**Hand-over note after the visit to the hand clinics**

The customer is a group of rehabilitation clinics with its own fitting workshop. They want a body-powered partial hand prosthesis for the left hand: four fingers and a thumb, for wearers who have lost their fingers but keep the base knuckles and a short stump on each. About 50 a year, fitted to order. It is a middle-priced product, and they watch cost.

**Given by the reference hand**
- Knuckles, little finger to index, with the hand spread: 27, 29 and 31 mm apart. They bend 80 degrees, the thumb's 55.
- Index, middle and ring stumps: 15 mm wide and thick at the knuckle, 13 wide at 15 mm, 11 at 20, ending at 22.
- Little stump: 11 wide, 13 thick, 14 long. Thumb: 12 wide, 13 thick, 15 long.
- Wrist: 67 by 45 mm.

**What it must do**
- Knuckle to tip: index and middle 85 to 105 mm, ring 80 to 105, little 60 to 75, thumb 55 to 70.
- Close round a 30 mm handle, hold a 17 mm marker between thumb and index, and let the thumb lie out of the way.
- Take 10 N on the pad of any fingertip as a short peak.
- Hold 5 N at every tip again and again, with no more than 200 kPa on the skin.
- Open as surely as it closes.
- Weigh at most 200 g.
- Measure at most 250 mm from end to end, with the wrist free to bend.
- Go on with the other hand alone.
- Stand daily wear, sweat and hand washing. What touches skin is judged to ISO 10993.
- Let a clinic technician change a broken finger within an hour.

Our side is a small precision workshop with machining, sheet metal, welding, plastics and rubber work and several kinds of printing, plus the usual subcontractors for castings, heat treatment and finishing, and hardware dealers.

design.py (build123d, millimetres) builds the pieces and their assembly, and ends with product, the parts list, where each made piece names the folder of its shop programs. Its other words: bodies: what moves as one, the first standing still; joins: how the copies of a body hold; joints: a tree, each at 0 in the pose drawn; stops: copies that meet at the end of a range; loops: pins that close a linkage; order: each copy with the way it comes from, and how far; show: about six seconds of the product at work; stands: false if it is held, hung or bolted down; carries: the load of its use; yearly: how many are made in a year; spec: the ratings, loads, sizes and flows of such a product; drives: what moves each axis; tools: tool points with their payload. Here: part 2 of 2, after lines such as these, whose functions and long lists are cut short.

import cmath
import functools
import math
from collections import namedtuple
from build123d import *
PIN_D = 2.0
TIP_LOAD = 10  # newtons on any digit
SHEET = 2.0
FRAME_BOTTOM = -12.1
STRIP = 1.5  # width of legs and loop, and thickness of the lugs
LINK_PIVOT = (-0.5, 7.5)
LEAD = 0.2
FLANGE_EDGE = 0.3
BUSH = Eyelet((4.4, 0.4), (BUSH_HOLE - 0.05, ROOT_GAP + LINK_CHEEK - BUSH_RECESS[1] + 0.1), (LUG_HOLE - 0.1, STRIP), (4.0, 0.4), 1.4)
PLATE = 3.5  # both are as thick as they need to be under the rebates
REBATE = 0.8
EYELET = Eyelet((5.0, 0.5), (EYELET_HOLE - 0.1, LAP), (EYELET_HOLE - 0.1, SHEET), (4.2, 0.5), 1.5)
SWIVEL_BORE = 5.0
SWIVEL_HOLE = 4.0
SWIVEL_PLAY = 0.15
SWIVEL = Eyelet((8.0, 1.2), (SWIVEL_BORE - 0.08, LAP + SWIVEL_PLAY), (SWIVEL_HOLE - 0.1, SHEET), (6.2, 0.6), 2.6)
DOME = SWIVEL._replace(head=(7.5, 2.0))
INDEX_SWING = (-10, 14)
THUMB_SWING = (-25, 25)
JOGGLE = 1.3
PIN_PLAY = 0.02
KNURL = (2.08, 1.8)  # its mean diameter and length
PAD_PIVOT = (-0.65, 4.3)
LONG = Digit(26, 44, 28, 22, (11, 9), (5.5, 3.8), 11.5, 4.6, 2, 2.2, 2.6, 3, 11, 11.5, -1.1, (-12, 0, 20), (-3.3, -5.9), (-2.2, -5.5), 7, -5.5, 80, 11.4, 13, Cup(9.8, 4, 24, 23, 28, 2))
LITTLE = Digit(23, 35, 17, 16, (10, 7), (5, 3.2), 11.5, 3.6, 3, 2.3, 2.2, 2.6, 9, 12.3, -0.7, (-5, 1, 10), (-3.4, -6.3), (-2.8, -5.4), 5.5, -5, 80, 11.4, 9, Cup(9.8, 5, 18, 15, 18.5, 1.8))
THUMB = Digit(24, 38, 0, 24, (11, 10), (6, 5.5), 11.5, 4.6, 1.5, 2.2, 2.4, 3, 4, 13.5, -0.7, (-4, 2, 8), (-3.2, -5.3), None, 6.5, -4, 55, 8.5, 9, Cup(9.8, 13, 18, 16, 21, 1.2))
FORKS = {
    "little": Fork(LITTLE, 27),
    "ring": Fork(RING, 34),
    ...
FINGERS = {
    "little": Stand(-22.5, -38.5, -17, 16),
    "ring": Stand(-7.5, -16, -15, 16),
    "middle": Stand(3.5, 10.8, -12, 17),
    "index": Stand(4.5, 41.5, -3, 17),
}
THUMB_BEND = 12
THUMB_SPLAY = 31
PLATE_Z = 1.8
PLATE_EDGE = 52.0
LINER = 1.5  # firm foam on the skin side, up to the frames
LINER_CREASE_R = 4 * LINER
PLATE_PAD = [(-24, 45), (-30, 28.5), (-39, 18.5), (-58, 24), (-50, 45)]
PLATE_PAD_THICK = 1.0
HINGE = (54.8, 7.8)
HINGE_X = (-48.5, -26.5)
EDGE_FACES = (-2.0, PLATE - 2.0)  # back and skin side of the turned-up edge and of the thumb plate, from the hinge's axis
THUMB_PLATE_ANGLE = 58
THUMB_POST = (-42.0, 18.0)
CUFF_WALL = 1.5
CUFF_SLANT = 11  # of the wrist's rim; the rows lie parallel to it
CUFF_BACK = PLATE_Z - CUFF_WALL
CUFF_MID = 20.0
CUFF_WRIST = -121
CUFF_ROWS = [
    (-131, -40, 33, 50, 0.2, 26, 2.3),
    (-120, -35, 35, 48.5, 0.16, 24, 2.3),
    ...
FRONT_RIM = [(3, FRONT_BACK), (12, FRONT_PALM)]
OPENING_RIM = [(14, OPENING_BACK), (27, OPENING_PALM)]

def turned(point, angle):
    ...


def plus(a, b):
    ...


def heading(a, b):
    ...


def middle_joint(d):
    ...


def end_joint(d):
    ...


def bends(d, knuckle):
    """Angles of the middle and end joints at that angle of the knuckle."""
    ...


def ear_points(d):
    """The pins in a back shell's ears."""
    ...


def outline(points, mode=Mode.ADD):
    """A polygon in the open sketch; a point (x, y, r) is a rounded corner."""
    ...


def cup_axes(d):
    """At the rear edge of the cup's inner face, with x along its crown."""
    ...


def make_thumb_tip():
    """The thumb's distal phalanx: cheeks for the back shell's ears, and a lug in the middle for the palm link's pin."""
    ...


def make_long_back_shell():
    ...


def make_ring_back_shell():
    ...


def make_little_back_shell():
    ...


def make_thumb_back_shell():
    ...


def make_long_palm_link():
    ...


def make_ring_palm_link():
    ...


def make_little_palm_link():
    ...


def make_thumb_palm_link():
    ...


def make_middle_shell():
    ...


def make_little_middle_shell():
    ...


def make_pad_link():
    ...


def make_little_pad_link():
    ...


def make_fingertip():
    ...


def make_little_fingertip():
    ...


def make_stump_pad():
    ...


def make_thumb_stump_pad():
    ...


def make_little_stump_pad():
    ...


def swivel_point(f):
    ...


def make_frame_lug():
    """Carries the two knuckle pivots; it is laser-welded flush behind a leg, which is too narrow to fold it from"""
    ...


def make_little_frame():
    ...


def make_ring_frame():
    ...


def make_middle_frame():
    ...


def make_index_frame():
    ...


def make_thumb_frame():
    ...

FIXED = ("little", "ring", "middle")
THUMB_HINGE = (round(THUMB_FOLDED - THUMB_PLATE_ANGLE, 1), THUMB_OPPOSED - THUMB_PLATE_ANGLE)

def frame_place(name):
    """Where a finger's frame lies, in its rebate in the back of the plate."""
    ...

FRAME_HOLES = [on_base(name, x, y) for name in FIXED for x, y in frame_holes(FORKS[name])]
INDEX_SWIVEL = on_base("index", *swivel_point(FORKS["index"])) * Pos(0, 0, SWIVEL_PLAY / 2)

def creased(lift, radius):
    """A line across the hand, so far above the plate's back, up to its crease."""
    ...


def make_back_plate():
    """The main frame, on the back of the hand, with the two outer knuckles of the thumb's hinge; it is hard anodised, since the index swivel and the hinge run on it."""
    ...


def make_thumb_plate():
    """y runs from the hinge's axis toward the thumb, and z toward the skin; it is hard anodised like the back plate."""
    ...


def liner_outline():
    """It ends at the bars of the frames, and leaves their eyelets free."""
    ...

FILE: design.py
def make_plate_liner():
    """Keeps the plate and the heads of the eyelets off the back of the hand."""
    def face(lift, radius):
        return [*creased(lift, radius), (PLATE_EDGE, PLATE_Z + lift)]

    with BuildPart() as liner:
        with BuildSketch(Plane.YZ):
            outline(face(PLATE, LINER_CREASE_R + LINER) + face(PLATE + LINER, LINER_CREASE_R)[::-1])
        extrude(amount=80, dir=(-1, 0, 0))
        extrude(liner_outline(), 20, dir=(0, 0, 1), mode=Mode.INTERSECT)
    return liner.part


def plate_pad_outline():
    with BuildSketch() as plan:
        with BuildLine():
            front = ThreePointArc(*PLATE_PAD[:3])
            nose = TangentArc(*PLATE_PAD[2:4], tangent=front % 1)
            TangentArc(*PLATE_PAD[3:], tangent=nose % 1)
            Line(PLATE_PAD[-1], PLATE_PAD[0])
        make_face()
    return plan.sketch


def make_plate_pad():
    """Foam over the bones of index and middle finger."""
    with BuildPart() as pad:
        extrude(plate_pad_outline(), PLATE_PAD_THICK, dir=(0, 0, 1))
    return pad.part


# ---------------------------------------------------------------- cuff
CUFF_PLACE = Rot(0, 0, -CUFF_SLANT)
CUFF_ROUND = [2 * math.pi * k / 48 - math.pi / 2 for k in range(48)]


def cuff_point(row, angle):
    """A row is a full oval on the palm; on the back it is flat, with rounded corners."""
    x, y0, y1, height, rise, corner, full = row
    c, s, half = math.cos(angle), math.sin(angle), (y1 - y0) / 2
    if s > 0:
        r = (abs(c) ** full + s**full) ** (-1 / full)
        return Vector(x, y0 + half + half * r * c, CUFF_MID + (height - CUFF_MID) * (1 + rise * r * c) * r * s)
    part = math.degrees(math.acos(abs(c))) / 45
    out, down = turned((1, 0), 90 * min(part, 1))
    return Vector(x, y0 + half + math.copysign((half - corner) * min(2 - part, 1) + corner * out, c), CUFF_MID - (CUFF_MID - CUFF_BACK) * down)


def cuff_outward(row, angle):
    return (cuff_point(row, angle + 0.01) - cuff_point(row, angle - 0.01)).cross(Vector(1, 0, 0)).normalized()


def hoop(points):
    return Edge.make_spline(points, periodic=True, parameters=list(range(len(points) + 1)))


@functools.cache
def cuff_body(inset=0.0):
    """The hand's shape as the cuff follows it; with inset, a layer further in."""
    sections = []
    for k, row in enumerate(CUFF_ROWS):
        before, after, points = CUFF_ROWS[max(k - 1, 0)], CUFF_ROWS[min(k + 1, len(CUFF_ROWS) - 1)], []
        for angle in CUFF_ROUND:
            out, along = cuff_outward(row, angle), cuff_point(after, angle) - cuff_point(before, angle)
            points.append(cuff_point(row, angle) - out * inset * math.hypot(1, along.dot(out) / along.X))
        sections.append(Wire([hoop(points)]))
    return Solid.make_loft(sections)


def rim_cut(rims, closing=()):
    """Cuts along rims (height, points) from the back of the hand up to the palm."""
    with BuildPart() as cut:
        for z, rim in ((-5, rims[0][1]), *rims, (65, rims[-1][1])):
            points = [(*turned(p, CUFF_SLANT), z) for p in rim]
            corners = [points[-1], *((*turned(p, CUFF_SLANT), z) for p in closing), points[0]]
            add(Face(Wire([Edge.make_spline(points, parameters=list(range(len(points)))), *(Edge.make_line(a, b) for a, b in zip(corners, corners[1:]))])))
        loft(ruled=True)
    return cut.part


def cuff_outside():
    """Trimmed at the wrist, behind the knuckles, and round the ball of the thumb."""
    with BuildPart() as outside:
        add(cuff_body())
        split(bisect_by=Plane.YZ.offset(CUFF_WRIST))
        add([rim_cut(FRONT_RIM, [(0, 70), (0, -55)]), rim_cut(OPENING_RIM)], mode=Mode.SUBTRACT)
    return outside.part


def make_cuff():
    """Holds the plate on the back of the hand, against the pull of the stumps."""
    with BuildPart() as cuff:
        add(cuff_outside())
        add(cuff_body(CUFF_WALL), mode=Mode.SUBTRACT)
    return cuff.part


# ---------------------------------------------------------------- turned and bought pieces
def revolved(profile):
    with BuildPart() as part:
        with BuildSketch(Plane.XZ):
            outline(profile)
        revolve(axis=Axis.Z)
    return part.part


def eyelet(e, end):
    """An eyelet with that end; z = 0 is the face of the frame on which its shoulder seats."""
    (flange, thick), (across, long), shank = e.head, e.shoulder, e.shank[0]
    step = [(across / 2, 0), (shank / 2, 0)] if across > shank else []
    return revolved([(e.bore / 2, -long - thick), (flange / 2 - FLANGE_EDGE, -long - thick), (flange / 2, FLANGE_EDGE - long - thick), (flange / 2, -long), (across / 2, -long), *step, *end])


def rolled_end(e):
    (shank, grip), (across, high) = e.shank, e.rolled
    return [(shank / 2, grip), (across / 2, grip), (across / 2, grip + high, FLANGE_EDGE), (e.bore / 2, grip + high, FLANGE_EDGE)]


def make_pivot_bush():
    return eyelet(BUSH, rolled_end(BUSH))


def make_frame_eyelet():
    return eyelet(EYELET, rolled_end(EYELET))


def make_swivel_eyelet():
    return eyelet(SWIVEL, rolled_end(SWIVEL))


def make_dome_rivet():
    """Half hollow: a dome toward the skin, and an eyelet's rolled end on the thumb's tab."""
    (head, high), (across, long) = DOME.head, DOME.shoulder
    with BuildPart() as rivet:
        with BuildSketch(Plane.XZ):
            outline([(0, -long - FLANGE_EDGE), (head / 2, -long - FLANGE_EDGE), (head / 2, -long), (across / 2, -long), (across / 2, 0), (DOME.shank[0] / 2, 0), *rolled_end(DOME), (DOME.bore / 2, 0), (0, 0)])
            with BuildLine():
                TangentArc((0, -long - high), (head / 2, -long - FLANGE_EDGE), tangent=(1, 0))
                Polyline((head / 2, -long - FLANGE_EDGE), (0, -long - FLANGE_EDGE), (0, -long - high))
            make_face()
        revolve(axis=Axis.Z)
    return rivet.part


def pin(length):
    """From its knurled end at z = 0 up; the knurl is drawn plain"""
    radius, knurl = (PIN_D - PIN_PLAY) / 2, KNURL[0] / 2
    return revolved([(0, 0), (knurl - LEAD, 0), (knurl, LEAD), (knurl, KNURL[1] - LEAD), (radius, KNURL[1]), (radius, length - LEAD), (radius - LEAD, length), (0, length)])


def make_hinge_pin():
    return pin(HINGE_X[1] - HINGE_X[0])


PINS = {2 * LONG.half[0]: "Ear pin", 2 * LITTLE.half[0]: "Little ear pin", 2 * LONG.half[1]: "Cross pin", 2 * LITTLE.half[1]: "Little cross pin"}


def make_ear_pin():
    return pin(2 * LONG.half[0])


def make_little_ear_pin():
    return pin(2 * LITTLE.half[0])


def make_cross_pin():
    return pin(2 * LONG.half[1])


def make_little_cross_pin():
    return pin(2 * LITTLE.half[1])


# ---------------------------------------------------------------- the pose
def swung(point, angle):
    """A link's place in the plane of its digit: on that pivot, bent by angle toward the palm."""
    return Pos(point[0], 0, point[1]) * Rot(0, -angle, 0)


Pose = namedtuple("Pose", "digit bend frame shell link second pad tip")


def pose(d, place, knuckle):
    second, third = bends(d, knuckle)
    joint = middle_joint(d)
    shell = place * swung((0, 0), knuckle)
    link = place * swung(LINK_PIVOT, heading(LINK_PIVOT, turned(plus(joint, turned(d.crank, second)), knuckle)))
    middle = shell * swung(joint, second)
    if not d.middle:
        return Pose(d, knuckle, place, shell, link, middle, None, None)
    rest = heading(PAD_PIVOT, plus(end_joint(d), d.tip_crank))
    now = heading(PAD_PIVOT, turned(plus(end_joint(d), turned(d.tip_crank, third)), second))
    pad = shell * swung(plus(joint, PAD_PIVOT), now - rest) * Pos(-PAD_PIVOT[0], 0, -PAD_PIVOT[1])
    return Pose(d, knuckle, place, shell, link, middle, pad, middle * swung(end_joint(d), third))


THUMB_PLATE = Pos(0, *HINGE) * Rot(THUMB_PLATE_ANGLE, 0, 0)
THUMB_SWIVEL = THUMB_PLATE * Pos(*THUMB_POST, EDGE_FACES[0] + REBATE) * Rot(0, 0, 90 - THUMB_SPLAY)
THUMB_FRAME = THUMB_SWIVEL * Pos(-swivel_point(FORKS["thumb"])[0], 0, -SWIVEL_PLAY / 2 - SHEET - JOGGLE - FRAME_BOTTOM)
POSES = {name: pose(FORKS[name].digit, frame_place(name), stand.bend) for name, stand in FINGERS.items()} | {"thumb": pose(THUMB, THUMB_FRAME, THUMB_BEND)}
FACE_DOWN = Rot(180, 0, 0)
ON_FRAME = Pos(0, 0, -SWIVEL_PLAY / 2) * FACE_DOWN


def across(place, point, y):
    """On a pivot, y from the middle of the digit, with z pointing outward."""
    return place * Pos(point[0], y, point[1]) * Rot(-math.copysign(90, y), 0, 0)


def lug_places(p):
    return [p.frame * Pos(0, y, 0) * Rot(90, 0, 0) for y in (STRIP - p.digit.width / 2, p.digit.width / 2)]


def bush_places(p):
    return [across(p.frame, point, side * (p.digit.width / 2 - STRIP)) for point in ((0, 0), LINK_PIVOT) for side in (-1, 1)]


def pivots(p):
    """A digit's pins: the link that holds each, its length, and its place."""
    d = p.digit
    pins = [("shell", point, d.half[0]) for point in ear_points(d)]
    pins += [("second", d.crank, d.half[0]), ("tip", (0, 0), d.half[1]), ("tip", d.tip_crank, d.half[1])] if p.tip else [("second", d.crank, LONG.half[1])]
    return [(link, 2 * half, across(getattr(p, link), point, -half) * Rot(180, 0, 0)) for link, point, half in pins]


def pin_places(piece):
    return [place for p in POSES.values() for _, length, place in pivots(p) if PINS[length] == piece]


if __name__ == "__main__":
    little, ring, middle, index, thumb = POSES.values()
    long_shell, long_link, middle_phalanx, pad, tip = make_long_back_shell(), make_long_palm_link(), make_middle_shell(), make_pad_link(), make_fingertip()
    liner, lug, bush, frame_eyelet = make_stump_pad(), make_frame_lug(), make_pivot_bush(), make_frame_eyelet()
    ear_pin, little_ear_pin, cross_pin, little_cross_pin = make_ear_pin(), make_little_ear_pin(), make_cross_pin(), make_little_cross_pin()
    assembly = Compound(children=[
        Location() * make_back_plate(),  # Back plate-1
        CUFF_PLACE * make_cuff(),  # Cuff-1
        Location() * make_plate_liner(),  # Plate liner-1
        Pos(0, 0, PLATE_Z + PLATE + LINER) * make_plate_pad(),  # Plate pad-1
        THUMB_PLATE * make_thumb_plate(),  # Thumb plate-1
        Pos(HINGE_X[0], *HINGE) * Rot(0, 90, 0) * make_hinge_pin(),  # Hinge pin-1
        little.frame * make_little_frame(),  # Little frame-1
        ring.frame * make_ring_frame(),  # Ring frame-1
        middle.frame * make_middle_frame(),  # Middle frame-1
        index.frame * make_index_frame(),  # Index frame-1
        thumb.frame * make_thumb_frame(),  # Thumb frame-1
        *[place * lug for p in POSES.values() for place in lug_places(p)],  # Frame lug
        little.shell * make_little_back_shell(),  # Little back shell-1
        ring.shell * make_ring_back_shell(),  # Ring back shell-1
        *[p.shell * long_shell for p in (middle, index)],  # Long back shell
        thumb.shell * make_thumb_back_shell(),  # Thumb back shell-1
        little.link * make_little_palm_link(),  # Little palm link-1
        ring.link * make_ring_palm_link(),  # Ring palm link-1
        *[p.link * long_link for p in (middle, index)],  # Long palm link
        thumb.link * make_thumb_palm_link(),  # Thumb palm link-1
        little.second * make_little_middle_shell(),  # Little middle shell-1
        *[p.second * middle_phalanx for p in (ring, middle, index)],  # Middle shell
        little.pad * make_little_pad_link(),  # Little pad link-1
        *[p.pad * pad for p in (ring, middle, index)],  # Pad link
        little.tip * make_little_fingertip(),  # Little fingertip-1
        *[p.tip * tip for p in (ring, middle, index)],  # Fingertip
        thumb.second * make_thumb_tip(),  # Thumb tip-1
        little.shell * cup_axes(LITTLE) * make_little_stump_pad(),  # Little stump pad-1
        *[p.shell * cup_axes(p.digit) * liner for p in (ring, middle, index)],  # Stump pad
        thumb.shell * cup_axes(THUMB) * make_thumb_stump_pad(),  # Thumb stump pad-1
        *[place * ear_pin for place in pin_places("Ear pin")],  # Ear pin
        *[place * little_ear_pin for place in pin_places("Little ear pin")],  # Little ear pin
        *[place * cross_pin for place in pin_places("Cross pin")],  # Cross pin
        *[place * little_cross_pin for place in pin_places("Little cross pin")],  # Little cross pin
        *[place * bush for p in POSES.values() for place in bush_places(p)],  # Pivot bush
        *[place * FACE_DOWN * frame_eyelet for place in FRAME_HOLES],  # Frame eyelet
        INDEX_SWIVEL * ON_FRAME * make_swivel_eyelet(),  # Swivel eyelet-1
        THUMB_SWIVEL * ON_FRAME * make_dome_rivet(),  # Dome rivet-1
    ])


# ---------------------------------------------------------------- product
def at(place, x=0, y=0, z=0):
    return [round(v, 4) for v in (place * Pos(x, y, z)).position]


def way(place, x=0, y=0, z=0):
    return [round(a - b, 4) for a, b in zip((place * Pos(x, y, z)).position, place.position)]


def copies(piece, first, count):
    return [f"{piece}-{first + k}" for k in range(count)]


def parts_of(name):
    """The names of a digit's copies."""
    k = list(POSES).index(name)
    size, number = {"little": ("Little", 1), "ring": ("Ring", 1), "middle": ("Long", 1), "index": ("Long", 2), "thumb": ("Thumb", 1)}[name]
    shared = lambda piece: f"Little {piece.lower()}-1" if name == "little" else f"{piece}-{k}"
    finger, lengths = name != "thumb", [length for p in list(POSES.values())[:k] for _, length, _ in pivots(p)]
    liner = f"{size} stump pad-1" if name in ("little", "thumb") else f"Stump pad-{k}"
    pins = {"shell": [], "second": [], "tip": []}
    for link, length, _ in pivots(POSES[name]):
        lengths.append(length)
        pins[link].append(f"{PINS[length]}-{lengths.count(length)}")
    return dict(frame=f"{name.capitalize()} frame-1", shell=f"{size} back shell-{number}", link=f"{size} palm link-{number}", liner=liner,
                second=shared("Middle shell") if finger else "Thumb tip-1", pad=shared("Pad link"), tip=shared("Fingertip"),
                ears=pins["shell"], cross=pins["second"] + pins["tip"], bushes=copies("Pivot bush", 4 * k + 1, 4), lugs=copies("Frame lug", 2 * k + 1, 2))


def hinge(name, on, moves, place, axis, **more):
    return {"name": name, "type": "hinge", "on": on, "moves": moves, "at": at(place), "axis": way(place, *axis), **more}


def put(names, place, direction, travel=30):
    return {"put": [names] if isinstance(names, str) else names, "from": way(place, *direction), "travel": travel}


FLEX = (0, -1, 0)
bodies = {"hand": ["Back plate-1"], "thumb plate": ["Thumb plate-1"], "index frame": ["Swivel eyelet-1"], "thumb frame": ["Dome rivet-1"]}
# the rubber and the foams are bonded over their whole faces with an elastic polyurethane adhesive
joins = [["Cuff-1", "Back plate-1", "glue"], ["Plate liner-1", "Back plate-1", "glue"], ["Plate pad-1", "Plate liner-1", "glue"], ["Hinge pin-1", "Back plate-1", "press"],
         ["Swivel eyelet-1", "Index frame-1", "stake"], ["Dome rivet-1", "Thumb frame-1", "stake"],
         *([copy, parts_of(name)["frame"], "stake"] for k, name in enumerate(FIXED) for copy in copies("Frame eyelet", 2 * k + 1, 2))]
# nothing in the device holds a pose: "hand" is the wearer's stump, or the root of the thumb
joints = [
    hinge("index swing", "hand", "index frame", INDEX_SWIVEL, (0, 0, 1), range=INDEX_SWING, holds_by="hand"),
    hinge("thumb hinge", "hand", "thumb plate", THUMB_PLATE * Pos(sum(HINGE_X) / 2, 0, 0), (1, 0, 0), range=THUMB_HINGE, holds_by="hand"),
    hinge("thumb swing", "thumb plate", "thumb frame", THUMB_SWIVEL, (0, 0, 1), range=THUMB_SWING, holds_by="hand"),
]
stops = [*({"joint": "thumb hinge", "at": end, "between": ["Thumb plate-1", "Back plate-1"]} for end in THUMB_HINGE),
         *({"joint": "index swing", "at": end, "between": ["Index frame-1", "Back plate-1"]} for end in INDEX_SWING),
         *({"joint": "thumb swing", "at": end, "between": ["Thumb frame-1", "Thumb plate-1"]} for end in THUMB_SWING)]
loops, groups, tools, loads = [], [], [], {}
for name, p in POSES.items():
    d, c = p.digit, parts_of(name)
    base, second = f"{name} frame" if name in ("index", "thumb") else "hand", f"{name} middle" if p.tip else "thumb tip"
    drawn, closed = bends(d, p.bend), bends(d, d.travel)
    bodies.setdefault(base, []).extend([c["frame"], *c["lugs"], *c["bushes"]])
    bodies |= {f"{name} proximal": [c["shell"], c["liner"], *c["ears"]], f"{name} palm link": [c["link"]], second: [c["second"], c["cross"][0]]}
    joins += [[c["liner"], c["shell"], "glue"], [c["cross"][0], c["second"], "press"], *([ear, c["shell"], "press"] for ear in c["ears"]), *([lug, c["frame"], "weld"] for lug in c["lugs"]),
              *([bush, lug, "stake"] for bush, lug in zip(c["bushes"], 2 * c["lugs"]))]
    joints += [hinge(f"{name} MCP", base, f"{name} proximal", p.shell, FLEX, range=[-p.bend, d.travel - p.bend], holds_by="hand"),
               hinge(f"{name} link", base, f"{name} palm link", p.link, FLEX),
               hinge(f"{name} PIP" if p.tip else "thumb IP", f"{name} proximal", second, p.second, FLEX, range=[round(-drawn[0], 1), round(closed[0] - drawn[0], 1)])]
    # when the digit is straight, the backs of shell and next phalanx butt as well and share the load
    stops += [{"joint": f"{name} MCP", "at": end - p.bend, "between": [c["shell"], c["frame"]]} for end in (0, d.travel)]
    loops.append({"between": [f"{name} palm link", second], "at": at(p.second * swung(d.crank, 0)), "axis": way(p.frame, *FLEX)})
    if p.tip:
        bodies |= {f"{name} pad link": [c["pad"]], f"{name} tip": [c["tip"], *c["cross"][1:]]}
        joins += [[cross, c["tip"], "press"] for cross in c["cross"][1:]]
        joints += [hinge(f"{name} pad", f"{name} proximal", f"{name} pad link", p.pad * swung(PAD_PIVOT, 0), FLEX),
                   hinge(f"{name} DIP", second, f"{name} tip", p.tip, FLEX, range=[round(-drawn[1], 1), round(closed[1] - drawn[1], 1)])]
        loops.append({"between": [f"{name} pad link", f"{name} tip"], "at": at(p.tip * swung(d.tip_crank, 0)), "axis": way(p.frame, *FLEX)})
        groups.append({"group": f"{name} end", "steps": [{"put": [c["second"]]}, {"put": [c["pad"]], "path": [way(p.second, -6, 0, 0), way(p.second, 0, 0, 30)]},
                                                         put(c["tip"], p.second, (1, 0, 0)), put(c["cross"][1:], p.frame, FLEX)]})
    rivets = [{"put": [bush], "path": [way(p.frame, 0, -7 * outward, 0), way(p.frame, -50, 0, 0)]} for bush, outward in zip(c["bushes"], 2 * (-1, 1))]
    steps = [{"put": [c["frame"]]}, put(c["lugs"], p.frame, (-1, 0, 0), 20), put(c["shell"], p.frame, (1, 0, 0)), *rivets[:2], put(c["link"], p.frame, (0, 0, 1), 40), *rivets[2:],
             put(f"@{name} end" if p.tip else c["second"], p.shell, (1, 0, 0)), put(c["ears"], p.frame, FLEX), put(c["cross"][0], p.frame, FLEX),
             {"put": [c["liner"]], "path": [way(p.shell, 0, 0, -1), way(p.shell, -40, 0, 0)]}]
    groups.append({"group": name, "steps": steps})
    end, tip = (c["tip"], p.tip) if p.tip else (c["second"], p.second)
    tools.append({"on": end, "at": at(tip, 0.6 * d.tip, 0, 0.4 * d.palm), "payload_kg": TIP_LOAD / 10})
    loads[name] = {"on": end, "newtons": TIP_LOAD, "way": way(tip, 0, 0, -1), "at": tools[-1]["at"]}

order = [*groups, {"put": ["Back plate-1"]}]
for k, name in enumerate(FIXED):
    order += [put(f"@{name}", POSES[name].frame, (1, 0, 0), 60), put(copies("Frame eyelet", 2 * k + 1, 2), POSES[name].frame, (0, 0, 1), 40)]
order += [
    put("@index", INDEX_SWIVEL, (1, 0, 0), 80),
    put("Swivel eyelet-1", INDEX_SWIVEL, (0, 0, 1), 40),
    put("Plate liner-1", Location(), (0, 0, 1), 40),
    put("Plate pad-1", Location(), (0, 0, 1), 40),
    {"put": ["Cuff-1"], "path": [[0, 0, -1], [0, 3, 0], way(CUFF_PLACE, -80, 0, 0)]},
    {"group": "thumb and plate", "steps": [{"put": ["Thumb plate-1"]}, put("@thumb", THUMB_SWIVEL, (1, 0, 0), 60), put("Dome rivet-1", THUMB_SWIVEL, (0, 0, 1), 40)]},
    put("@thumb and plate", THUMB_PLATE, (0, 1, 0), 60),
    {"put": ["Hinge pin-1"], "path": [[HINGE_X[0] - HINGE_X[1] - 0.5, 0, 0], [0, 0, 12], [5, -20, 0], [0, 0, 60]]},
]


def made(names, material, finish, **more):
    return {name: {"folder": name.lower().replace(" ", "_"), "material": material, "finish": finish, **more} for name in names}


def knuckles(*angles):
    return {f"{name} MCP": angle for name, angle in zip(FINGERS, angles)}


def thumb_set(*angles):
    return dict(zip(("thumb hinge", "thumb swing", "thumb MCP"), angles))


SIZES = ("Long", "Ring", "Little", "Thumb")
pieces = {
    **made(["Back plate", "Thumb plate"], "aluminium 6061-T6", "#b4b5b8 anodised aluminium"),
    **made([*(f"{name.capitalize()} frame" for name in POSES), "Frame lug"], "stainless steel 420", "stainless steel"),
    **made(["Cuff"], "rubber CR", "#1f3553 rubber"),
    **made(["Plate liner"], "foam", "#969592 foam"),
    **made(["Plate pad", "Stump pad", "Little stump pad", "Thumb stump pad"], "foam", "#bebebc foam"),
    **made([f"{size} back shell" for size in SIZES], "PETG", "#5a8cc6 clear plastic"),
    **made([f"{size} palm link" for size in SIZES], "PETG", "#857fa8 clear plastic"),
    **made(["Middle shell", "Little middle shell", "Pad link", "Little pad link", "Fingertip", "Little fingertip", "Thumb tip"], "PETG", "#5a8cc6 clear plastic"),
    **made(["Pivot bush", "Swivel eyelet"], "brass C260", "brass", set=True),
    "Frame eyelet": {"bought": f"eyelet {EYELET.shank[0]:g}x6, flat head {EYELET.head[0]:g}", "material": "brass C260", "finish": "brass", "set": True},
    "Dome rivet": {"bought": f"semi-tubular shoulder rivet {SWIVEL_HOLE:g}, shoulder {SWIVEL_BORE:g}, dome head, stainless A2", "material": "stainless steel 304", "finish": "stainless steel", "set": True},
    **{piece: {"bought": f"hinge pin {PIN_D:g}x{length:g}, knurled at one end, hardened", "material": "stainless steel 420", "finish": "stainless steel"}
       for length, piece in (*PINS.items(), (HINGE_X[1] - HINGE_X[0], "Hinge pin"))},
}

product = {
    "name": "Body-powered partial hand prosthesis",
    "yearly": 50,  # as a workshop would fit it to order
    "pieces": pieces,
    "bodies": bodies,
    "joins": joins,
    "joints": joints,
    "stops": stops,
    "loops": loops,
    "order": order,
    "tools": tools,
    "show": [
        {"move": knuckles(-15, -15, -15, -15) | thumb_set(-25, 15, -8) | {"index swing": 10}, "seconds": 0.9},
        {"move": knuckles(24, 20, 16, 18) | thumb_set(20, -13, 0) | {"index swing": 0}, "seconds": 1.2},
        {"move": {"index MCP": 28.3}, "seconds": 0.5},  # pinch
        {"move": {"index MCP": 16}, "seconds": 0.4},
        {"move": knuckles(55, 55, 26, 21) | thumb_set(40, -10, -10), "seconds": 1.1},  # writing grip
        {"move": knuckles(12, 12, 8, 8) | thumb_set(-15, 15, 0), "seconds": 0.9},
        {"move": knuckles(58, 60, 60, 60) | thumb_set(-15, 10, 35) | {"index swing": 4}, "seconds": 1.2},  # fist
        {"move": knuckles(0, 0, 0, 0) | thumb_set(0, 0, 0) | {"index swing": 0}, "seconds": 1.2},
    ],
    "stands": False,  # it is worn
    "drives": [],  # the stumps move it: there is no motor
    "carries": [{"on": [loads["index"]["on"]], "newtons": TIP_LOAD, "way": loads["index"]["way"]}],  # a pinch; in a grasp every digit bears as much, as the loads below say
    "spec": {"grams": 170, "loads": [load for name, load in loads.items() if name != "index"]},
}
